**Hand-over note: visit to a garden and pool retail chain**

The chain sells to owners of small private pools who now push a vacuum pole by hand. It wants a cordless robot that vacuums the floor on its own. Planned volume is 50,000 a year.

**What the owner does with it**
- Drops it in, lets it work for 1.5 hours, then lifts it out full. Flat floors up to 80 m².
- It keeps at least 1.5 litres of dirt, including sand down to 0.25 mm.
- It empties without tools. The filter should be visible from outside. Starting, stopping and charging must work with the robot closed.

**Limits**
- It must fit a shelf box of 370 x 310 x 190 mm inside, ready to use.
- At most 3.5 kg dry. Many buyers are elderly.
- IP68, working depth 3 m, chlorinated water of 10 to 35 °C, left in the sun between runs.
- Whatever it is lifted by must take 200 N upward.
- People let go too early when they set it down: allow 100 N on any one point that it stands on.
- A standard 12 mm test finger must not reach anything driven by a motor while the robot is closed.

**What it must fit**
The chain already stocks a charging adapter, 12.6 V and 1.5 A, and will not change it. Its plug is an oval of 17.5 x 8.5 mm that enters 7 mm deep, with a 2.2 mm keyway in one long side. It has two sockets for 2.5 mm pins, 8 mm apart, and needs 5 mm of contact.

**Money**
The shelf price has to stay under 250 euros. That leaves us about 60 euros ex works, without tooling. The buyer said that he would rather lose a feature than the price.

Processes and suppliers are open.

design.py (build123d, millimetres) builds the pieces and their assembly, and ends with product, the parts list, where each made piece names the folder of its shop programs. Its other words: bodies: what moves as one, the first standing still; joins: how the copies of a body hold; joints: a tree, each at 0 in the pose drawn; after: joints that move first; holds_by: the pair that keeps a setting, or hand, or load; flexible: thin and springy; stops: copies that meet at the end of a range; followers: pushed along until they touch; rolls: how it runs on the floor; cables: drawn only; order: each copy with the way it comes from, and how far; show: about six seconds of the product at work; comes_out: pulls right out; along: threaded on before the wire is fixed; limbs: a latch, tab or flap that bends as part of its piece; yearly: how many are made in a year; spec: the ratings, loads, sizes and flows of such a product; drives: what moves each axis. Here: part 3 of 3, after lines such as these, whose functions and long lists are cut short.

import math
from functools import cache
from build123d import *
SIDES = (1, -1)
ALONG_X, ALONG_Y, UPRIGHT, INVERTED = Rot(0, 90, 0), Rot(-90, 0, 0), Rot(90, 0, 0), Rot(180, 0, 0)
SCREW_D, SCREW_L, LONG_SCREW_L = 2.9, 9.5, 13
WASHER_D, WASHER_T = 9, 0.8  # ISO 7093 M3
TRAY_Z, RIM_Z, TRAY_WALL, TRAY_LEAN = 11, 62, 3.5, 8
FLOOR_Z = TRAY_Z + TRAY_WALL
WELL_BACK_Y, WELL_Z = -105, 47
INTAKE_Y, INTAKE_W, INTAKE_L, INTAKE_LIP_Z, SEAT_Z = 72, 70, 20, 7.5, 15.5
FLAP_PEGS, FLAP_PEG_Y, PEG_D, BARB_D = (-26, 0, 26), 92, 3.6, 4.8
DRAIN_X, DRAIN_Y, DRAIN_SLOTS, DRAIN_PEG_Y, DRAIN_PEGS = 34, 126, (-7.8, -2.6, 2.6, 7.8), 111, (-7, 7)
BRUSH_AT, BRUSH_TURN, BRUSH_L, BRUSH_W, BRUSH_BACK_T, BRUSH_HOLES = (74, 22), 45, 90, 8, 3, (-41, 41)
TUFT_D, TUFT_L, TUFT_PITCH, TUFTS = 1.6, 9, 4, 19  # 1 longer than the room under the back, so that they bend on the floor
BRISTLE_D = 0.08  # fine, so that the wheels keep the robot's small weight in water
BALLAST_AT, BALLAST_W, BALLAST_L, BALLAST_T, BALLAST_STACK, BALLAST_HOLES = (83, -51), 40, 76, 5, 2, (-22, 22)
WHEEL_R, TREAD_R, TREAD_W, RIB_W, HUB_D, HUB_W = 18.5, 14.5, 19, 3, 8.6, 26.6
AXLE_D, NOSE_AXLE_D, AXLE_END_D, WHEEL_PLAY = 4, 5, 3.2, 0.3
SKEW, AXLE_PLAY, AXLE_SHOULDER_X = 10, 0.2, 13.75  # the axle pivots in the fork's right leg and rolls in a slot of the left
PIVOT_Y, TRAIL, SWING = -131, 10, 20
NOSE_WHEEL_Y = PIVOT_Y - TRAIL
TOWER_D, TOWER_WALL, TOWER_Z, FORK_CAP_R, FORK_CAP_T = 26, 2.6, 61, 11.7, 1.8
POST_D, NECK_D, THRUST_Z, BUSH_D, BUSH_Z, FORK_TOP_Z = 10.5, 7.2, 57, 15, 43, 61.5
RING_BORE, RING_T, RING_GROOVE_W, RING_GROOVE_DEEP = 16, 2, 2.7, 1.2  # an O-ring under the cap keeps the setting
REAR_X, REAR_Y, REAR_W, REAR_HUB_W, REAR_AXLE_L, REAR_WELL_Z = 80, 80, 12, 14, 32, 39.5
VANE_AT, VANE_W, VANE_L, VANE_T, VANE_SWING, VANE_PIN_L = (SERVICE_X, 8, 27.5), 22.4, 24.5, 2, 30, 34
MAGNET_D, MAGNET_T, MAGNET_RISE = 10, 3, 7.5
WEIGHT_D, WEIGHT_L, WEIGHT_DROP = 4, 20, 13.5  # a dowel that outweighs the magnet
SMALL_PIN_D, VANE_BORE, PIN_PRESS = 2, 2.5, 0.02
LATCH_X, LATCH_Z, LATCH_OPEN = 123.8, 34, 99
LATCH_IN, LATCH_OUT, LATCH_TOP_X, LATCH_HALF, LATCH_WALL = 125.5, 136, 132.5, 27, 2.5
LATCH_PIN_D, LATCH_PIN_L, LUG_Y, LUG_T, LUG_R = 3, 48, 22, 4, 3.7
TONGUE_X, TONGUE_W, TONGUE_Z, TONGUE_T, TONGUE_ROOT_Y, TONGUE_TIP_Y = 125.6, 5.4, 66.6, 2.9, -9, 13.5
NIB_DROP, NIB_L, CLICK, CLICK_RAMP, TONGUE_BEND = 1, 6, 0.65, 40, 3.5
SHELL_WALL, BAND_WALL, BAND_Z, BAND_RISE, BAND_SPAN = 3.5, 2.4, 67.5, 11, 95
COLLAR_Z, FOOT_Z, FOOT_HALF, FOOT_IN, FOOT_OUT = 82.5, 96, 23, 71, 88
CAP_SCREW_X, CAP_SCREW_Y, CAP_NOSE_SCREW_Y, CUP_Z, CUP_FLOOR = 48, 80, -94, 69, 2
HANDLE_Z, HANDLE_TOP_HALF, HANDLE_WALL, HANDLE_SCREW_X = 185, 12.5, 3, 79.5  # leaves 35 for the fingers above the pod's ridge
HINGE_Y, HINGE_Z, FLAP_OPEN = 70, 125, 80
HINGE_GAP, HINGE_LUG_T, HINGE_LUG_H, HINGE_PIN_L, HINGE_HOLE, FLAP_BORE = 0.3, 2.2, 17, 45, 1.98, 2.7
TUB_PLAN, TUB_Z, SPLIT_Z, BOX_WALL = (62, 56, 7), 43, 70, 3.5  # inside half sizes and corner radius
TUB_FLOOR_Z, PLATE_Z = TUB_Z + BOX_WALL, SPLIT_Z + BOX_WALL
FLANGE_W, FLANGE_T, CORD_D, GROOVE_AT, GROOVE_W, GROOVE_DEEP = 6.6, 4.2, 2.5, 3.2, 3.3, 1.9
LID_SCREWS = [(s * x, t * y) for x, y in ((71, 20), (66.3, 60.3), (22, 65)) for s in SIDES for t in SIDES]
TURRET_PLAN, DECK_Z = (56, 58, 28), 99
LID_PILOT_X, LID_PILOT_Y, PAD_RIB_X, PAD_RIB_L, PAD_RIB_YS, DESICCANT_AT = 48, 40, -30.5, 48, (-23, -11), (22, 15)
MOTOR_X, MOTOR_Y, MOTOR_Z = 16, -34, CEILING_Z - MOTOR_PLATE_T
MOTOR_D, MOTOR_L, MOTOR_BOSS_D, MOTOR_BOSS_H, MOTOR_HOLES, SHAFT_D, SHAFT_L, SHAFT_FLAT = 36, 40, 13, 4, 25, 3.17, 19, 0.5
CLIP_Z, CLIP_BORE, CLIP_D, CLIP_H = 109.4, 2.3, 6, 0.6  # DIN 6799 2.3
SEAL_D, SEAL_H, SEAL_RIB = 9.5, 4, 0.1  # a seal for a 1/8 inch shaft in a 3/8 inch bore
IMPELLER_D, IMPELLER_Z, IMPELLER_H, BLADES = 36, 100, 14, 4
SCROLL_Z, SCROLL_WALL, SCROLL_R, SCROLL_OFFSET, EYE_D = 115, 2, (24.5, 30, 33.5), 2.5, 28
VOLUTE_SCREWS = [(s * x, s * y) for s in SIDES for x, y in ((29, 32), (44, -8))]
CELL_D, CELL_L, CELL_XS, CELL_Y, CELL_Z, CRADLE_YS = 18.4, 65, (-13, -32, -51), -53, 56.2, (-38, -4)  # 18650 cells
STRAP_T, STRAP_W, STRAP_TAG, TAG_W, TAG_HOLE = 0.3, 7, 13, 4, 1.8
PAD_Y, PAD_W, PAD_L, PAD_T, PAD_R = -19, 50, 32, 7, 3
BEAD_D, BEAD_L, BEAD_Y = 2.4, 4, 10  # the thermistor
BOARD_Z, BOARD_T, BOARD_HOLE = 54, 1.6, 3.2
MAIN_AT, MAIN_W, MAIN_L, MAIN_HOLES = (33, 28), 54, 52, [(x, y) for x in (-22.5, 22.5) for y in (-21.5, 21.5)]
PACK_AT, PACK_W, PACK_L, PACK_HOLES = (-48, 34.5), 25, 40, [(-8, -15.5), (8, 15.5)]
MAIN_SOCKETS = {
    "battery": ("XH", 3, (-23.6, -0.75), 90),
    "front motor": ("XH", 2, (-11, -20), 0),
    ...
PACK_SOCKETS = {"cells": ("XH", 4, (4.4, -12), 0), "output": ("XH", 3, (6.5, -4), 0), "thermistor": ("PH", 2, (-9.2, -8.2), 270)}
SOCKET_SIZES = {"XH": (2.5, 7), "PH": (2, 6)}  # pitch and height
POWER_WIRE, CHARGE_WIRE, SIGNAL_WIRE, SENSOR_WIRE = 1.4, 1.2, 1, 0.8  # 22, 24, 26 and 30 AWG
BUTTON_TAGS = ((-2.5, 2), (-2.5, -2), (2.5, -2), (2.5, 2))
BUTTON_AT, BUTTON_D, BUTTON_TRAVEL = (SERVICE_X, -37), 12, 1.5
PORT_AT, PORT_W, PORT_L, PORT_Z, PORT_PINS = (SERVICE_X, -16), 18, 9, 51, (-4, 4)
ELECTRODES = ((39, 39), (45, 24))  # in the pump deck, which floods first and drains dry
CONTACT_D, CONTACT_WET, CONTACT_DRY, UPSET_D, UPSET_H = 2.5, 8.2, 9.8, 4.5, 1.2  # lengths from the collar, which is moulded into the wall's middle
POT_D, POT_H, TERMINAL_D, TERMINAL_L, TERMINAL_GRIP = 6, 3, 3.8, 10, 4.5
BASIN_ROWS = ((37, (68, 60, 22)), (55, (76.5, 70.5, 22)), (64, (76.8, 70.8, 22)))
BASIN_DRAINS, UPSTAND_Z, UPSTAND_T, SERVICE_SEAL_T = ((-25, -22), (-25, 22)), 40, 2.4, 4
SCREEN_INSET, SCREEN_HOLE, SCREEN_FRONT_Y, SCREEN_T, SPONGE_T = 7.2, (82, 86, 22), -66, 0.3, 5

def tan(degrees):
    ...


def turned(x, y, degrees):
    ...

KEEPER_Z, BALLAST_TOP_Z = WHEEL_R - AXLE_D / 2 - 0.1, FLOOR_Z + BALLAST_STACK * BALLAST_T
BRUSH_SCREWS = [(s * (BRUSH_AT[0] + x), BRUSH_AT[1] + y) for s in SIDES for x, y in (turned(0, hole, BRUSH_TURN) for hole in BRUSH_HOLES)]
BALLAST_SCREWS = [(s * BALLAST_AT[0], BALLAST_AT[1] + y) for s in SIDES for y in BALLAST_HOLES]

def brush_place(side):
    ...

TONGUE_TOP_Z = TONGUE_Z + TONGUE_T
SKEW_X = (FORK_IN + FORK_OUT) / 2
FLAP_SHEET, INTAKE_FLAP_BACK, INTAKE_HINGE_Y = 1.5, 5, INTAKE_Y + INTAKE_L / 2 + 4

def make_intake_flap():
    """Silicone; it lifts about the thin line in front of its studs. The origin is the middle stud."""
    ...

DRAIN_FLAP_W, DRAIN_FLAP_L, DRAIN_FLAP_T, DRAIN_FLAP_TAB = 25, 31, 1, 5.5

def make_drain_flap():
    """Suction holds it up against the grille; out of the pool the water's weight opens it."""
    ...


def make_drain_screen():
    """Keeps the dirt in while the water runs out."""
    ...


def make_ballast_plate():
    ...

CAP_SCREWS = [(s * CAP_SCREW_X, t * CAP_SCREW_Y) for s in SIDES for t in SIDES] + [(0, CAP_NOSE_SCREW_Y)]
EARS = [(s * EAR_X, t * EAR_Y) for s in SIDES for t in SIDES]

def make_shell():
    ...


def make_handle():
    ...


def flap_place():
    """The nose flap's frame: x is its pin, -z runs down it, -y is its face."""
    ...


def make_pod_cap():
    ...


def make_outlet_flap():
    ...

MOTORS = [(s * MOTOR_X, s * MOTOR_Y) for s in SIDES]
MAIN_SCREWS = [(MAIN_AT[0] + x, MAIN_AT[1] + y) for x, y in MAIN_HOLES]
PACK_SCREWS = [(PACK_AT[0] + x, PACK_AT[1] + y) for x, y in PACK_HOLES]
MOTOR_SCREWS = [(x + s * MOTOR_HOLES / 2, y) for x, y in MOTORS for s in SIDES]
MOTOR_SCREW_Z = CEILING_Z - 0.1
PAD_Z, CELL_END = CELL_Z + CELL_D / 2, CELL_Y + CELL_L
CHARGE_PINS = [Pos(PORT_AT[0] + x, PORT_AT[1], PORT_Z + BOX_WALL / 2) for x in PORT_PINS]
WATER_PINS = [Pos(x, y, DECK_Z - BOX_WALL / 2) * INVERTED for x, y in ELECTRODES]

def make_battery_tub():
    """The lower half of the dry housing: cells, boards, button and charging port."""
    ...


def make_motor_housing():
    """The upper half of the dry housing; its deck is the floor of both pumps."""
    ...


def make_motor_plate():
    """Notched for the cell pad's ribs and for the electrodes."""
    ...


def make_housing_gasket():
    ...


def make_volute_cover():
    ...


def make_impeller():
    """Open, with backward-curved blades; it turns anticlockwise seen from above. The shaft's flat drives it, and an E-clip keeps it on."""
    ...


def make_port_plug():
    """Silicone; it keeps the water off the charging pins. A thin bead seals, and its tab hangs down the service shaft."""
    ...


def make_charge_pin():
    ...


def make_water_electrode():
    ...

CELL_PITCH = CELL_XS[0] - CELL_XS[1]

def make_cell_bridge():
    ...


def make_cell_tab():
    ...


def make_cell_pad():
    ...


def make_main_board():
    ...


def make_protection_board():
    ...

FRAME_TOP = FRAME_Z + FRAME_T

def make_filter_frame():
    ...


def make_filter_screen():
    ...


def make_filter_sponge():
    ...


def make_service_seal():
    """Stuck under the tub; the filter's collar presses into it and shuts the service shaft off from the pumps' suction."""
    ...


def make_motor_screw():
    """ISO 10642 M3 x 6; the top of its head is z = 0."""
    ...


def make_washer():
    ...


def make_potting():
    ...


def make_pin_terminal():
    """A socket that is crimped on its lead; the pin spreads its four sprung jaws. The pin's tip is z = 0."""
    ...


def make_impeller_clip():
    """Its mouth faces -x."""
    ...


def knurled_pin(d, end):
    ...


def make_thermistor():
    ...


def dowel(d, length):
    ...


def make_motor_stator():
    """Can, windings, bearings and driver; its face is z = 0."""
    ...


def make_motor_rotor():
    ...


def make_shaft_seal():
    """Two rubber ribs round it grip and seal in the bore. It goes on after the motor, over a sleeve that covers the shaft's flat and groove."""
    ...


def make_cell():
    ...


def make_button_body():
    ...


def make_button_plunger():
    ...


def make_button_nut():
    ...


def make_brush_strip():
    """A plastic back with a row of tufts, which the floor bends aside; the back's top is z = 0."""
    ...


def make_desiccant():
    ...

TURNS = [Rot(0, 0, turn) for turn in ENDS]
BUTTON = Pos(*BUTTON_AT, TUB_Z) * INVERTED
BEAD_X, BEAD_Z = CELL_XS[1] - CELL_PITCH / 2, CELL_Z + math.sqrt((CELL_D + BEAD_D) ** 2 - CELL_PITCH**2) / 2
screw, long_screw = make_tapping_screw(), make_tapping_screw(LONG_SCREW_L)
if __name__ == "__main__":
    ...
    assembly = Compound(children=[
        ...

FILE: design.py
        Pos(VANE_AT) * Pos(-WEIGHT_L / 2, 0, -WEIGHT_DROP) * ALONG_X * dowel(WEIGHT_D, WEIGHT_L),  # Vane weight-1
        Pos(VANE_AT) * Pos(-VANE_PIN_L / 2, 0) * ALONG_X * knurled_pin(SMALL_PIN_D, VANE_PIN_L),  # Vane pin-1
        *[turn * Pos(0, FLAP_PEG_Y, SEAT_Z) * make_intake_flap() for turn in TURNS],  # Intake flap
        *[Pos(s * DRAIN_X, DRAIN_PEG_Y, TRAY_Z - DRAIN_FLAP_T) * make_drain_flap() for s in SIDES],  # Drain flap
        *[Pos(at) * make_drain_screen() for at in (*((s * DRAIN_X, DRAIN_Y, FLOOR_Z) for s in SIDES), *((x, y, BASIN_ROWS[0][0]) for x, y in BASIN_DRAINS))],  # Drain screen
        *[brush_place(s) * Pos(0, 0, TRAY_Z) * make_brush_strip() for s in SIDES],  # Brush strip
        *[Pos(x, y, TRAY_Z - BRUSH_BACK_T) * INVERTED * screw for x, y in BRUSH_SCREWS],  # Brush screw
        *[Pos(s * BALLAST_AT[0], BALLAST_AT[1], FLOOR_Z + k * BALLAST_T) * make_ballast_plate() for k in range(BALLAST_STACK) for s in SIDES],  # Ballast plate
        *[Pos(x, y, BALLAST_TOP_Z) * make_washer() for x, y in BALLAST_SCREWS],  # Ballast washer
        *[Pos(x, y, BALLAST_TOP_Z + WASHER_T) * screw for x, y in BALLAST_SCREWS],  # Ballast screw
        Pos(0, PIVOT_Y, FORK_TOP_Z + FORK_CAP_T) * screw,  # Fork screw-1
        Location() * make_filter_frame(),  # Filter frame-1
        Pos(0, 0, FRAME_TOP) * make_filter_screen(),  # Filter screen-1
        Pos(0, 0, FRAME_TOP + SCREEN_T) * make_filter_sponge(),  # Filter sponge-1
        Location() * make_shell(),  # Shell-1
        Location() * make_handle(),  # Handle-1
        *[Pos(s * HANDLE_SCREW_X, 0, FOOT_Z - SHELL_WALL) * INVERTED * long_screw for s in SIDES],  # Handle screw
        Location() * make_pod_cap(),  # Pod cap-1
        *[Pos(x, y, CUP_Z) * INVERTED * screw for x, y in CAP_SCREWS],  # Cap screw
        *[turn * flap_place() * make_outlet_flap() for turn in TURNS],  # Outlet flap
        *[Pos(-HINGE_PIN_L / 2, -s * HINGE_Y, HINGE_Z) * ALONG_X * knurled_pin(SMALL_PIN_D, HINGE_PIN_L) for s in SIDES],  # Hinge pin
        Location() * make_motor_housing(),  # Motor housing-1
        *[Pos(x, y, SPLIT_Z) * INVERTED * long_screw for x, y in EARS],  # Hanger screw
        *[Pos(x, y, MOTOR_Z) * make_motor_stator() for x, y in MOTORS],  # Motor stator
        *[Pos(x, y, MOTOR_Z) * make_motor_rotor() for x, y in MOTORS],  # Motor rotor
        Pos(0, 0, MOTOR_Z) * make_motor_plate(),  # Motor plate-1
        *[Pos(x, y, MOTOR_Z) * INVERTED * screw for x, y in VOLUTE_SCREWS],  # Plate screw
        *[Pos(x, y, MOTOR_SCREW_Z) * make_motor_screw() for x, y in MOTOR_SCREWS],  # Motor screw
        *[Pos(x, y, DECK_Z) * make_shaft_seal() for x, y in MOTORS],  # Shaft seal
        *[Pos(x, y, IMPELLER_Z) * make_impeller() for x, y in MOTORS],  # Impeller
        *[Pos(x, y, CLIP_Z) * Rot(0, 0, 90) * make_impeller_clip() for x, y in MOTORS],  # Impeller clip
        Location() * make_volute_cover(),  # Volute cover-1
        *[Pos(x, y, SCROLL_Z + SCROLL_WALL) * screw for x, y in VOLUTE_SCREWS],  # Volute screw
        Pos(*DESICCANT_AT, MOTOR_Z) * make_desiccant(),  # Desiccant-1
        Location() * make_battery_tub(),  # Battery tub-1
        Pos(0, 0, TUB_Z - SERVICE_SEAL_T) * make_service_seal(),  # Service seal-1
        Pos(0, 0, SPLIT_Z - GROOVE_DEEP / 2) * make_housing_gasket(),  # Housing gasket-1
        *[Pos(x, y, PLATE_Z) * long_screw for x, y in LID_SCREWS],  # Housing screw
        *[Pos(x, CELL_END if k % 2 else CELL_Y, CELL_Z) * (UPRIGHT if k % 2 else ALONG_Y) * make_cell() for k, x in enumerate(CELL_XS)],  # Cell
        Pos(CELL_XS[0] - CELL_PITCH / 2, CELL_END + STRAP_T, CELL_Z) * UPRIGHT * make_cell_bridge(),  # Cell bridge-1
        Pos(CELL_XS[1] - CELL_PITCH / 2, CELL_Y, CELL_Z) * UPRIGHT * make_cell_bridge(),  # Cell bridge-2
        Pos(CELL_XS[0], CELL_Y, CELL_Z) * UPRIGHT * make_cell_tab(),  # Cell tab-1
        Pos(CELL_XS[2], CELL_END + STRAP_T, CELL_Z) * UPRIGHT * make_cell_tab(),  # Cell tab-2
        Pos(CELL_XS[1], PAD_Y, PAD_Z) * make_cell_pad(),  # Cell pad-1
        Pos(BEAD_X, BEAD_Y, BEAD_Z) * ALONG_Y * make_thermistor(),  # Thermistor-1

        Pos(*MAIN_AT, BOARD_Z) * make_main_board(),  # Main board-1
        Pos(*PACK_AT, BOARD_Z) * make_protection_board(),  # Protection board-1
        *[Pos(x, y, BOARD_Z + BOARD_T) * screw for x, y in MAIN_SCREWS + PACK_SCREWS],  # Board screw
        BUTTON * make_button_body(),  # Button body-1
        BUTTON * make_button_plunger(),  # Button plunger-1
        BUTTON * Pos(0, 0, -BOX_WALL) * make_button_nut(),  # Button nut-1
        *[place * make_charge_pin() for place in CHARGE_PINS],  # Charge pin
        Pos(*PORT_AT, TUB_Z) * make_port_plug(),  # Port plug-1
        *[place * make_water_electrode() for place in WATER_PINS],  # Water electrode
        *[place * Pos(0, 0, BOX_WALL / 2) * make_potting() for place in CHARGE_PINS + WATER_PINS],  # Potting
        *[place * Pos(0, 0, CONTACT_DRY) * make_pin_terminal() for place in CHARGE_PINS + WATER_PINS],  # Pin terminal
    ])

# ---------------------------------------------------------------- the product


def made(name, material, finish, **more):
    return {name: {"folder": name.lower().replace(" ", "_"), "material": material, "finish": finish, **more}}


def copies(name, count, first=1):
    return [f"{name}-{k}" for k in range(first, first + count)]


def put(what, way=None, travel=None, **more):
    return {"put": [what] if isinstance(what, str) else what, **({"from": way, "travel": travel} if way else {}), **more}


def hinge(name, on, at, axis, swing=None, **more):
    return {"name": name, "type": "hinge", "on": on, "moves": name, "at": list(at), "axis": list(axis), **({"range": swing} if swing else {}), **more}


def lead(d, colour, *corners):
    """A wire in the dry housing: straight runs between the corners, bent to 3.2 diameters."""
    corners = [Vector(corner) for corner in corners]
    runs = [(b - a).normalized() for a, b in zip(corners, corners[1:])]
    way = [(corners[0], runs[0])]
    for corner, before, after in zip(corners[1:], runs, runs[1:]):
        back = 3.2 * d * tan(before.get_angle(after) / 2)
        way += [(corner - before * back, before), (corner + after * back, after)]
    way.append((corners[-1], runs[-1]))
    return {"d": d, "finish": f"{colour} plastic", "through": [["top", *([round(v, 2) for v in vector] for vector in point)] for point in way]}


def into(socket, pin, z):
    """A wire's last two corners: over a socket's pin at the height z, and the socket's mouth."""
    (x, y), (series, ways, at, turn) = (MAIN_AT, MAIN_SOCKETS[socket]) if socket in MAIN_SOCKETS else (PACK_AT, PACK_SOCKETS[socket])
    pitch, high = SOCKET_SIZES[series]
    dx, dy = turned((pin - (ways + 1) / 2) * pitch, 0, turn)
    return [(x + at[0] + dx, y + at[1] + dy, height) for height in (z, BOARD_Z + BOARD_T + high)]


def rising(x, y, z, top):
    return [(x, y, z), (x, y, top)]


def harness():
    valleys = [x - CELL_PITCH / 2 for x in CELL_XS[:2]]
    tag_top, tag_hole, valley_z, tag_y = CELL_Z + STRAP_TAG, CELL_Z + STRAP_TAG - TAG_W / 2, PAD_Z - 1.5, CELL_END + STRAP_T / 2
    wires = [
        lead(POWER_WIRE, "red", *rising(CELL_XS[2], tag_y, tag_top, 75), *into("cells", 1, 75)),
        lead(SIGNAL_WIRE, "yellow", (valleys[1], CELL_Y, tag_hole), (valleys[1], CELL_Y + 4, tag_hole), (valleys[1], CELL_Y + 12, valley_z), *rising(valleys[1], 3, valley_z, 74), *into("cells", 2, 74)),
        lead(SIGNAL_WIRE, "white", *rising(valleys[0], tag_y, tag_top, 82), *into("cells", 3, 82)),
        lead(POWER_WIRE, "black", (CELL_XS[0], CELL_Y, tag_hole), (CELL_XS[0], CELL_Y + 4, tag_hole), (valleys[0], CELL_Y + 14, valley_z), *rising(valleys[0], 3, valley_z, 77), *into("cells", 4, 77)),
    ]
    (front_x, front_y), (rear_x, rear_y), motor_z, r = *MOTORS, MOTOR_Z - MOTOR_L + 5, MOTOR_D / 2
    reach = CONTACT_DRY + TERMINAL_L - TERMINAL_GRIP  # from a pin's collar to its lead
    for pin, (colour, s) in enumerate((("red", -1), ("black", 1)), 1):
        out, up = (Vector(rear_x, rear_y) + Vector(turned(radius, 1.25 * s, 35)) for radius in (r - 0.1, r + 5.1))
        outer = 2 + s  # the three-way plugs leave their middle way empty
        wires += [
            lead(POWER_WIRE, colour, *into("output", outer, 86)[::-1], (-30 + s, 8 + s, 86), (-s, 8 + s, 86), *into("battery", outer, 86)),
            lead(POWER_WIRE, colour, (front_x + 1.25 * s, front_y + r - 0.1, motor_z), *rising(front_x + 1.25 * s, front_y + r + 5.6, motor_z, 83), *into("front motor", pin, 83)),
            lead(POWER_WIRE, colour, (out.X, out.Y, motor_z), *rising(up.X, up.Y, motor_z, 82 + s), *into("rear motor", pin, 82 + s)),
            lead(CHARGE_WIRE, colour, *rising(PORT_AT[0] + PORT_PINS[pin - 1], PORT_AT[1], PORT_Z + BOX_WALL / 2 + reach, 74 + s), (27 + 1.2 * s, 8, 74 + s), *into("charger", outer, 74 + s)),
        ]
    # The leads from the pump deck are looped, so that it can be held 45 above the tub while they are plugged in
    for pin, (at, loop) in enumerate(zip(ELECTRODES, ((31, 33), (37, 22))), 1):
        wires.append(lead(SIGNAL_WIRE, "blue", *rising(*at, DECK_Z - BOX_WALL / 2 - reach, 64), *rising(*loop, 64, 86), *into("electrodes", pin, 86)))
    for pin, s in enumerate(SIDES, 1):
        x, y, z = BEAD_X + 0.45 * s, BEAD_Y + 6 + 0.5 * s, 66 - s
        wires.append(lead(SENSOR_WIRE, "black", (x, BEAD_Y, BEAD_Z), (x, y, BEAD_Z), (x - 12, y, z), *into("thermistor", pin, z)))
    wires += [lead(SIGNAL_WIRE, colour, *rising(BUTTON_AT[0] + x, BUTTON_AT[1] + y, TUB_Z + 23, 79 - y), *into("button", pin, 79 - y)) for pin, ((x, y), colour) in enumerate(zip(BUTTON_TAGS, ("white", "black", "green", "black")), 1)]
    return wires


GREY, BLUE, INDIGO, BLACK, TINT = "#85869b plastic", "#1c6fc9 plastic", "#3f459e plastic", "black plastic", "#5c6f9f clear plastic"
UP, DOWN, X, Y = [0, 0, 1], [0, 0, -1], [1, 0, 0], [0, 1, 0]
MOTOR = "brushless DC motor 3640 with built-in driver and Hall sensors, 11.1 V 20 W, 3000 rpm, 0.045 N m, stainless D-shaft 3.17 with a clip groove"
PUSH_BUTTON = "panel push button 12 mm, latching on and off, flush, 2 A, IP68 with its sealing ring and 12 V LED"
STAINLESS = {"material": "stainless steel 316", "finish": "stainless steel"}
ENDS_NAMED, SIDES_NAMED = ("front", "rear"), ("right", "left")
LATCHES_OPEN = {f"{side} latch": LATCH_OPEN for side in SIDES_NAMED}
WALL_PINS = [(pin, wall) for name, wall in (("Charge pin", "Battery tub-1"), ("Water electrode", "Motor housing-1")) for pin in copies(name, 2)]

product = {
    "name": "Cordless pool cleaning robot",
    "yearly": 50000,
    "pieces": {
        **made("Tray", "ASA", GREY),
        **made("Nose insert", "ASA", BLUE),
        **made("Latch", "PC", BLUE),
        **made("Steering fork", "acetal (POM)", GREY),
        **made("Fork cap", "ASA", GREY),
        **made("Nose wheel", "acetal (POM)", BLACK),
        **made("Nose axle", "PP-GF30", BLACK),
        **made("Axle knob", "acetal (POM)", BLACK),
        **made("Rear wheel", "acetal (POM)", BLACK),
        **made("Motion vane", "ABS", BLACK),
        **made("Intake flap", "silicone", "grey rubber"),
        **made("Drain flap", "silicone", "grey rubber"),
        **made("Drain screen", "fabric", "white fabric"),  # polyester mesh, 180 um
        **made("Ballast plate", "stainless steel 316", "stainless steel"),
        **made("Filter frame", "ASA", INDIGO),
        **made("Filter screen", "fabric", "white fabric"),  # polyester mesh, 180 um
        **made("Filter sponge", "foam", "#39407a foam"),  # open-cell polyether, 40 PPI
        **made("Shell", "PC", TINT),
        **made("Handle", "PC", TINT),
        **made("Pod cap", "ASA", INDIGO),
        **made("Outlet flap", "acetal (POM)", BLUE),
        **made("Motor housing", "ABS", INDIGO),
        **made("Battery tub", "ABS", INDIGO),
        **made("Motor plate", "aluminium 5052-H32", "aluminium"),
        **made("Service seal", "foam", "black foam"),  # closed-cell EPDM, self-adhesive
        **made("Housing gasket", "silicone", "white rubber"),
        **made("Volute cover", "ABS", BLACK),
        **made("Impeller", "PP-GF30", "white plastic"),
        **made("Port plug", "silicone", "black rubber"),
        **made("Charge pin", "brass C260", "gold"),
        **made("Water electrode", "stainless steel 316", "stainless steel"),
        **made("Cell bridge", "nickel silver", "nickel"),
        **made("Cell tab", "nickel silver", "nickel"),
        **made("Cell pad", "foam", "black foam"),
        **made("Main board", "FR4", "green plastic"),
        **made("Protection board", "FR4", "green plastic"),
        **{f"{where} screw": {"bought": f"TAPPING {SCREW_D}x{SCREW_L}", **STAINLESS} for where in ("Fork", "Ballast", "Keeper", "Brush", "Cap", "Volute", "Plate", "Board")},
        **{f"{where} screw": {"bought": f"TAPPING {SCREW_D}x{LONG_SCREW_L}", **STAINLESS} for where in ("Housing", "Handle", "Hanger")},
        "Motor screw": {"bought": "ISO10642 M3x6", **STAINLESS},  # with a nylon locking patch
        **{f"{where} washer": {"bought": f"large washer ISO7093 M3, {WASHER_D} x {WASHER_T}, stainless A4", **STAINLESS, "grams": 0.35} for where in ("Ballast", "Keeper")},
        "Friction ring": {"bought": f"ORING {RING_BORE}x{RING_T}", "material": "silicone", "finish": "black rubber"},  # 50 Shore A
        "Potting": {"bought": "two-part epoxy potting compound", "material": "epoxy", "finish": BLACK, "grams": 0.1},
        "Pin terminal": {"bought": f"crimp socket terminal for a {CONTACT_D} pin, four spring jaws, tinned brass", "material": "brass", "finish": "tin", "grams": 0.3, "flexible": True},
        "Impeller clip": {"bought": f"DIN6799 {CLIP_BORE}", **STAINLESS},
        "Rear axle": {"bought": f"ISO2338 {AXLE_D}x{REAR_AXLE_L}", **STAINLESS},
        "Vane weight": {"bought": f"ISO2338 {WEIGHT_D}x{WEIGHT_L}", **STAINLESS},
        **{
            f"{where} pin": {"bought": f"knurled pin {d} x {long}, straight knurl at one end", **STAINLESS, "grams": grams}
            for where, d, long, grams in (("Latch", LATCH_PIN_D, LATCH_PIN_L, 2.7), ("Vane", SMALL_PIN_D, VANE_PIN_L, 0.85), ("Hinge", SMALL_PIN_D, HINGE_PIN_L, 1.1))
        },
        "Vane magnet": {"bought": f"MAGNET {MAGNET_D}x{MAGNET_T}", "finish": "black paint"},  # epoxy coated
        "Brush strip": {"bought": f"strip brush {BRUSH_L} x {BRUSH_W}, soft nylon PA66 bristles {BRISTLE_D} x {TUFT_L} in {TUFTS} tufts of {TUFT_D}, in a PP back with two screw holes", "material": "PP", "finish": BLACK, "grams": 3},
        "Motor stator": {"bought": MOTOR, "material": "steel", "finish": "zinc steel", "grams": 130, "threads": [{"male": False, "d": 3, "pitch": 0.5, "from": [s * MOTOR_HOLES / 2, 0, 0], "to": [s * MOTOR_HOLES / 2, 0, -4]} for s in SIDES]},
        "Motor rotor": {"bought": MOTOR, **STAINLESS, "grams": 42},
        "Shaft seal": {"bought": f"rotary shaft seal {SHAFT_D} x {SEAL_D} x {SEAL_H}, two lips, stainless spring, FKM", "material": "rubber FKM", "finish": "black rubber", "grams": 0.4},
        "Cell": {"bought": "lithium-ion cell 18650, 3.7 V 3.2 Ah", "material": "steel", "finish": "#2e8f5a plastic", "grams": 47},
        "Thermistor": {"bought": f"NTC thermistor 10k, epoxy bead {BEAD_D} x {BEAD_L} on two leads", "material": "epoxy", "finish": BLACK, "grams": 0.1},
        "Desiccant": {"bought": "silica gel packet 3 g", "material": "paper", "finish": "white fabric", "grams": 3},
        "Button body": {"bought": PUSH_BUTTON, **STAINLESS, "grams": 5, "threads": [{"male": True, "d": BUTTON_D, "pitch": 0.75, "from": [0, 0, 0], "to": [0, 0, -12]}]},
        "Button plunger": {"bought": PUSH_BUTTON, **STAINLESS, "grams": 0.8},
        "Button nut": {"bought": PUSH_BUTTON, "material": "nickel brass", "finish": "nickel", "grams": 1.1, "threads": [{"male": False, "d": BUTTON_D, "pitch": 0.75, "from": [0, 0, 0], "to": [0, 0, -3]}]},
    },
    "bodies": {
        "tray": ["Tray-1"],
        "top": [
            "Shell-1", "Handle-1", "Pod cap-1", "Motor housing-1", "Motor plate-1", "Battery tub-1", "Service seal-1", "Housing gasket-1", "Volute cover-1", "Desiccant-1", "Cell pad-1", "Thermistor-1", "Main board-1", "Protection board-1", "Button body-1", "Button nut-1", "Port plug-1",
            *(c for name in ("Handle screw", "Hinge pin", "Motor stator", "Shaft seal", "Cell bridge", "Cell tab", "Charge pin", "Water electrode") for c in copies(name, 2)),
            *(c for name in ("Hanger screw", "Motor screw", "Plate screw", "Volute screw", "Potting", "Pin terminal") for c in copies(name, 4)),
            *copies("Cell", 3), *copies("Board screw", 6), *copies("Cap screw", len(CAP_SCREWS)), *copies("Housing screw", len(LID_SCREWS)),
        ],
        **{f"{end} impeller": [f"Impeller-{k}", f"Motor rotor-{k}", f"Impeller clip-{k}"] for k, end in enumerate(ENDS_NAMED, 1)},
        **{f"{end} outlet flap": [f"Outlet flap-{k}"] for k, end in enumerate(ENDS_NAMED, 1)},
        **{f"{side} latch": [f"Latch-{k}"] for k, side in enumerate(SIDES_NAMED, 1)},
        **{f"{side} wheel": [f"Rear wheel-{k}"] for k, side in enumerate(SIDES_NAMED, 1)},
        "steering": ["Steering fork-1", "Fork cap-1", "Fork screw-1"],
        "nose axle": ["Nose axle-1", "Axle knob-1"],
        "nose wheel": ["Nose wheel-1"],
        "vane": ["Motion vane-1", "Vane magnet-1", "Vane weight-1"],
        "button": ["Button plunger-1"],
    },
    "joins": [
        *([c, "Tray-1", "glue"] for c in [*copies("Nose insert", 2), *copies("Drain screen", 2)]),
        *([c, "Tray-1", "snap"] for c in [*copies("Intake flap", 2), *copies("Drain flap", 2)]),
        *([c, "Tray-1", "press"] for c in ["Vane pin-1", *copies("Latch pin", 2)]),
        ["Axle knob-1", "Nose axle-1", "snap"],
        *([c, "Motion vane-1", "glue"] for c in ("Vane magnet-1", "Vane weight-1")),
        ["Filter frame-1", "Tray-1", "rests"],
        *([c, "Filter frame-1", "glue"] for c in ["Filter screen-1", *copies("Drain screen", 2, 3)]),
        ["Filter sponge-1", "Filter frame-1", "press"],  # tucked inside the fence, and kept down by the shell's ribs and fins
        *([c, "Pod cap-1", "press"] for c in copies("Hinge pin", 2)),
        *([c, "Motor housing-1", "press"] for c in copies("Shaft seal", 2)),
        *([f"Impeller clip-{k}", f"Motor rotor-{k}", "snap"] for k in (1, 2)),
        ["Desiccant-1", "Motor plate-1", "glue"],  # double-sided tape
        ["Service seal-1", "Battery tub-1", "glue"],
        *(join for k, (pin, wall) in enumerate(WALL_PINS, 1) for join in ([wall, pin, "overmould"], [f"Potting-{k}", wall, "glue"], [f"Pin terminal-{k}", pin, "clamp"])),
        ["Port plug-1", "Battery tub-1", "press"],
        *([s, f"Cell-{k}", "weld"] for s, k in (("Cell tab-1", 1), ("Cell bridge-1", 1), ("Cell bridge-1", 2), ("Cell bridge-2", 2), ("Cell bridge-2", 3), ("Cell tab-2", 3))),  # spot welds
        ["Thermistor-1", "Cell-2", "glue"],
        ["Cell pad-1", "Cell-2", "glue"],  # self-adhesive, on all three cells
    ],
    "joints": [
        *(hinge(f"{side} latch", "tray", (s * LATCH_X, 0, LATCH_Z), (0, s, 0), [0, LATCH_OPEN], holds_by=[f"{side} tongue", "Shell-1"]) for side, s in zip(SIDES_NAMED, SIDES)),
        {"name": "lift", "type": "slide", "on": "tray", "moves": "top", "at": [0, 0, RIM_Z], "axis": UP, "range": [0, 60], "comes_out": True, "after": LATCHES_OPEN, "holds_by": "hand"},
        *(hinge(f"{end} impeller", "top", (*at, IMPELLER_Z), UP) for end, at in zip(ENDS_NAMED, MOTORS)),
        *(hinge(f"{end} outlet flap", "top", (0, -s * HINGE_Y, HINGE_Z), (-s, 0, 0), [0, FLAP_OPEN], holds_by="load") for end, s in zip(ENDS_NAMED, SIDES)),
        hinge("steering", "tray", (0, PIVOT_Y, WELL_Z), UP, [-SWING, SWING], holds_by=["Friction ring-1", "Fork cap-1"]),
        hinge("nose axle", "steering", (SKEW_X, NOSE_WHEEL_Y, WHEEL_R), DOWN, [0, SKEW], holds_by="load", slack=True),  # it lies loose in the fork, and spins as it rolls along its slot
        hinge("nose wheel", "nose axle", (0, NOSE_WHEEL_Y, WHEEL_R), X),
        *(hinge(f"{side} wheel", "tray", (s * REAR_X, REAR_Y, WHEEL_R), X) for side, s in zip(SIDES_NAMED, SIDES)),
        hinge("vane", "tray", VANE_AT, X, [-VANE_SWING, VANE_SWING], holds_by="load"),
        {"name": "button", "type": "slide", "on": "top", "moves": "button", "at": [*BUTTON_AT, TUB_Z], "axis": UP, "range": [0, BUTTON_TRAVEL], "holds_by": ["Button plunger-1", "Button body-1"]},
    ],
    "limbs": [
        *(
            {"name": f"{end} intake flap", "of": f"Intake flap-{k}", "box": [[-INTAKE_W, -40, -1], [INTAKE_W, INTAKE_HINGE_Y - FLAP_PEG_Y, 3]], "at": [0, s * INTAKE_HINGE_Y, SEAT_Z + 0.4], "axis": [-s, 0, 0], "range": [0, 70]}
            for k, (end, s) in enumerate(zip(ENDS_NAMED[::-1], SIDES), 1)
        ),
        *(
            {"name": f"{side} tongue", "of": f"Latch-{k}", "box": [[LATCH_IN - 1, TONGUE_ROOT_Y + 0.5, TONGUE_Z - 2], [TONGUE_X + TONGUE_W + 0.4, TONGUE_TIP_Y + 1, TONGUE_TOP_Z + 0.4]], "at": [s * (TONGUE_X + TONGUE_W / 2), s * (TONGUE_ROOT_Y + 0.5), TONGUE_Z + TONGUE_T / 2], "axis": [s, 0, 0], "range": [0, TONGUE_BEND]}
            for k, (side, s) in enumerate(zip(SIDES_NAMED, SIDES), 1)
        ),
    ],
    "followers": [{"joint": f"{side} tongue", "between": [f"{side} tongue", "Shell-1"], "toward": -1} for side in SIDES_NAMED],
    "stops": [
        *({"joint": f"{side} latch", "at": LATCH_OPEN, "between": [f"Latch-{k}", "Tray-1"]} for k, side in enumerate(SIDES_NAMED, 1)),
        *({"joint": f"{end} outlet flap", "at": at, "between": [f"Outlet flap-{k}", "Pod cap-1"]} for k, end in enumerate(ENDS_NAMED, 1) for at in (0, FLAP_OPEN)),
        *({"joint": "steering", "at": s * SWING, "between": ["Steering fork-1", "Tray-1"]} for s in SIDES),
        *({"joint": "nose axle", "at": at, "between": ["Nose axle-1", "Steering fork-1"]} for at in (0, SKEW)),
        *({"joint": "vane", "at": s * VANE_SWING, "between": ["Motion vane-1", "Tray-1"]} for s in SIDES),
        {"joint": "lift", "at": 0, "between": ["Shell-1", "Tray-1"]},
    ],
    # One pump throws about 77 L/min at 3.1 m/s, which gives 4 N of thrust; the robot weighs about 5.9 N in water.
    "drives": [{"joint": f"{end} impeller", "by": [f"Motor stator-{k}", f"Motor rotor-{k}"], "rated": 0.045, "peak": 0.07, "speed": 3000 * 6} for k, end in enumerate(ENDS_NAMED, 1)],
    "rolls": {"along": [0, -1, 0], "wheels": [["nose wheel", "Nose wheel-1"], ["right wheel", "Rear wheel-1"], ["left wheel", "Rear wheel-2"]]},
    # Rails
    #   Cells, 11.1 V (9 to 12.6), 3.2 Ah: four leads from the straps to the protection board (BQ77915: balancing, voltage, current, heat), and two from the thermistor.
    #   Pack, 11.1 V, 1.8 A running and 3 A at a start: two leads from there to the main board, behind a 4 A fuse.
    #   Switched, 11.1 V, 3 A: from the fuse through a P-channel MOSFET that only the latching button turns on. It feeds motors and logic.
    #   Logic, 5 V, 20 mA: from the main board's MCP1799.
    #   Charge, 12.6 V, 1.5 A from the adapter: two leads from the charge pins to the fuse; a diode, and a resistor that drains its leakage, keep the pins dead in the water.
    # Loads and inputs, all on the main board's ATtiny1614
    #   Front and rear motor: a low-side MOSFET each, interlocked so that one runs at a time, and a common shunt; two leads each. Their commutation is built in.
    #   Button (cuts the switched rail, whatever the controller does) and its LED: four leads. Water electrodes (no run when dry): two leads.
    #   Motion vane: a Hall sensor on the board reads its magnet, 21 away, through the tub's floor; no lead.
    "cables": harness(),
    "order": [
        put("Tray-1"),
        *(put(copies("Ballast plate", 2, first), UP, 60) for first in (1, 3)), put(copies("Ballast washer", 4), UP, 60), put(copies("Ballast screw", 4), UP, 60),
        put(copies("Drain screen", 2), UP, 60), put(copies("Intake flap", 2), UP, 60), put(copies("Drain flap", 2), DOWN, 20),
        put(copies("Brush strip", 2), DOWN, 15), put(copies("Brush screw", 4), DOWN, 20),
        put("Nose insert-1", [0, -1, 0], 20), put("Nose insert-2", Y, 20),
        {"group": "castor", "steps": [put("Steering fork-1"), put("Nose wheel-1", DOWN, 30), put("Nose axle-1", [-1, 0, 0], 45), put("Axle knob-1", X, 7)]},
        put("@castor", DOWN, 60), put("Friction ring-1", UP, 10), put("Fork cap-1", UP, 15), put("Fork screw-1", UP, 20),
        *(step for k in (1, 2) for step in ({"group": f"wheel {k}", "steps": [put(f"Rear wheel-{k}"), put(f"Rear axle-{k}", X, 25)]}, put(f"@wheel {k}", DOWN, 35))),
        put(copies("Keeper washer", 4), DOWN, 25), put(copies("Keeper screw", 4), DOWN, 25),
        {"group": "vane", "steps": [put("Motion vane-1"), put("Vane magnet-1", Y, 10), put("Vane weight-1", X, 25)]},
        put("@vane", DOWN, 35), put("Vane pin-1", X, 36),
        {"group": "filter", "steps": [put("Filter frame-1"), put(copies("Drain screen", 2, 3), UP, 35), put("Filter screen-1", UP, 15), put("Filter sponge-1", UP, 15)]},
        put("@filter", UP, 45),
        {"group": "drive", "steps": [
            put("Motor plate-1"), *(put([f"Motor stator-{k}", f"Motor rotor-{k}"], DOWN, 25) for k in (1, 2)), put(copies("Motor screw", 4), UP, 25),
        ]},
        {"group": "pump deck", "steps": [
            put(copies("Water electrode", 2)), put("Motor housing-1", UP, 30), put(copies("Potting", 2, 3), in_place="poured"), put(copies("Pin terminal", 2, 3), DOWN, 25),
            put("@drive", DOWN, 50), put(copies("Plate screw", 4), DOWN, 50), put(copies("Shaft seal", 2), UP, 20), put("Desiccant-1", DOWN, 35),
        ]},
        {"group": "pack", "steps": [
            put("Cell-1"), put("Cell bridge-1", Y, 10), put("Cell-2", UP, 25), put("Cell bridge-2", [0, -1, 0], 10), put("Cell-3", UP, 25),
            put("Cell tab-1", [0, -1, 0], 10), put("Cell tab-2", Y, 10), put("Thermistor-1", UP, 10), put("Cell pad-1", UP, 10),
        ]},
        {"group": "pod", "steps": [
            put(copies("Charge pin", 2)), put("Battery tub-1", DOWN, 30), put(copies("Potting", 2), in_place="poured"), put(copies("Pin terminal", 2), UP, 20),
            put("Service seal-1", DOWN, 20), put("Port plug-1", DOWN, 15),
            put(["Button body-1", "Button plunger-1"], DOWN, 35), put("Button nut-1", UP, 30),
            put("@pack", UP, 30), put(["Main board-1", "Protection board-1"], UP, 25), put(copies("Board screw", 6), UP, 30),
            put("Housing gasket-1", UP, 10), put("@pump deck", UP, 30), put(copies("Housing screw", len(LID_SCREWS)), UP, 50),
            put(copies("Impeller", 2), UP, 20), put(copies("Impeller clip", 2), path=[[0, 4.2, 0], [0, 0, 15]]), put("Volute cover-1", UP, 25), put(copies("Volute screw", 4), UP, 15),
        ]},
        {"group": "cap", "steps": [
            put("Pod cap-1"), put("Outlet flap-1", [0, -1, 0.4], 25), put("Outlet flap-2", [0, 1, 0.4], 25), put(copies("Hinge pin", 2), X, 50),
        ]},
        {"group": "top", "steps": [
            put("Shell-1"), put("@cap", UP, 35), put(copies("Cap screw", len(CAP_SCREWS)), DOWN, 25), put("Handle-1", UP, 45), put(copies("Handle screw", 2), DOWN, 45),
            put("@pod", DOWN, 60), put(copies("Hanger screw", 4), DOWN, 45),
        ]},
        put("@top", UP, 45),
        *(step for k, s in enumerate(SIDES, 1) for step in (put(f"Latch-{k}", [s, 0, 0], 20), put(f"Latch pin-{k}", [0, s, 0], 55))),
    ],
    "show": [
        {"move": {"button": BUTTON_TRAVEL, "rear impeller": 360, "rear outlet flap": FLAP_OPEN, "front intake flap": 60, "rear intake flap": 60}, "seconds": 0.5},
        {"move": {"rear impeller": 2160, "roll": 350, "nose axle": SKEW, "vane": VANE_SWING}, "seconds": 1.4, "steady": True},
        {"move": {"rear outlet flap": 0, "front outlet flap": FLAP_OPEN, "front impeller": 360, "nose axle": 0, "vane": -VANE_SWING}, "seconds": 0.5},
        {"move": {"front impeller": 2160, "roll": 0}, "seconds": 1.4, "steady": True},
        {"move": {"button": 0, "front outlet flap": 0, "front intake flap": 0, "rear intake flap": 0, "vane": 0, **LATCHES_OPEN}, "seconds": 0.7},
        {"move": {"lift": 60}, "seconds": 0.5},
        {"move": {"steering": SWING}, "seconds": 0.4},
        {"move": {"steering": 0}, "seconds": 0.3},
        {"move": {"lift": 0}, "seconds": 0.4},
        {"move": dict.fromkeys(LATCHES_OPEN, 0), "seconds": 0.4},
    ],
    "spec": {
        "size": [330, 272, 185], "grams": 3000,
        "volts": 11.1, "watts": 21, "ip": 68, "run_hours": 1.5, "depth_m": 3,
        "loads": [{"on": "Handle-1", "newtons": 200, "way": UP, "at": [0, 0, HANDLE_Z - HANDLE_WALL]}],
        "flows": [
            {"of": "water", "bar": 0.07, "in": [0, s * INTAKE_Y, INTAKE_LIP_Z + 2], "out": [0, -s * HINGE_Y, (DECK_Z + SCROLL_Z) / 2], "open": {f"{intake} intake flap": 60, f"{outlet} outlet flap": FLAP_OPEN}, "bore": 10}
            for s, intake, outlet in zip(SIDES, ENDS_NAMED[::-1], ENDS_NAMED)
        ],
    },
}
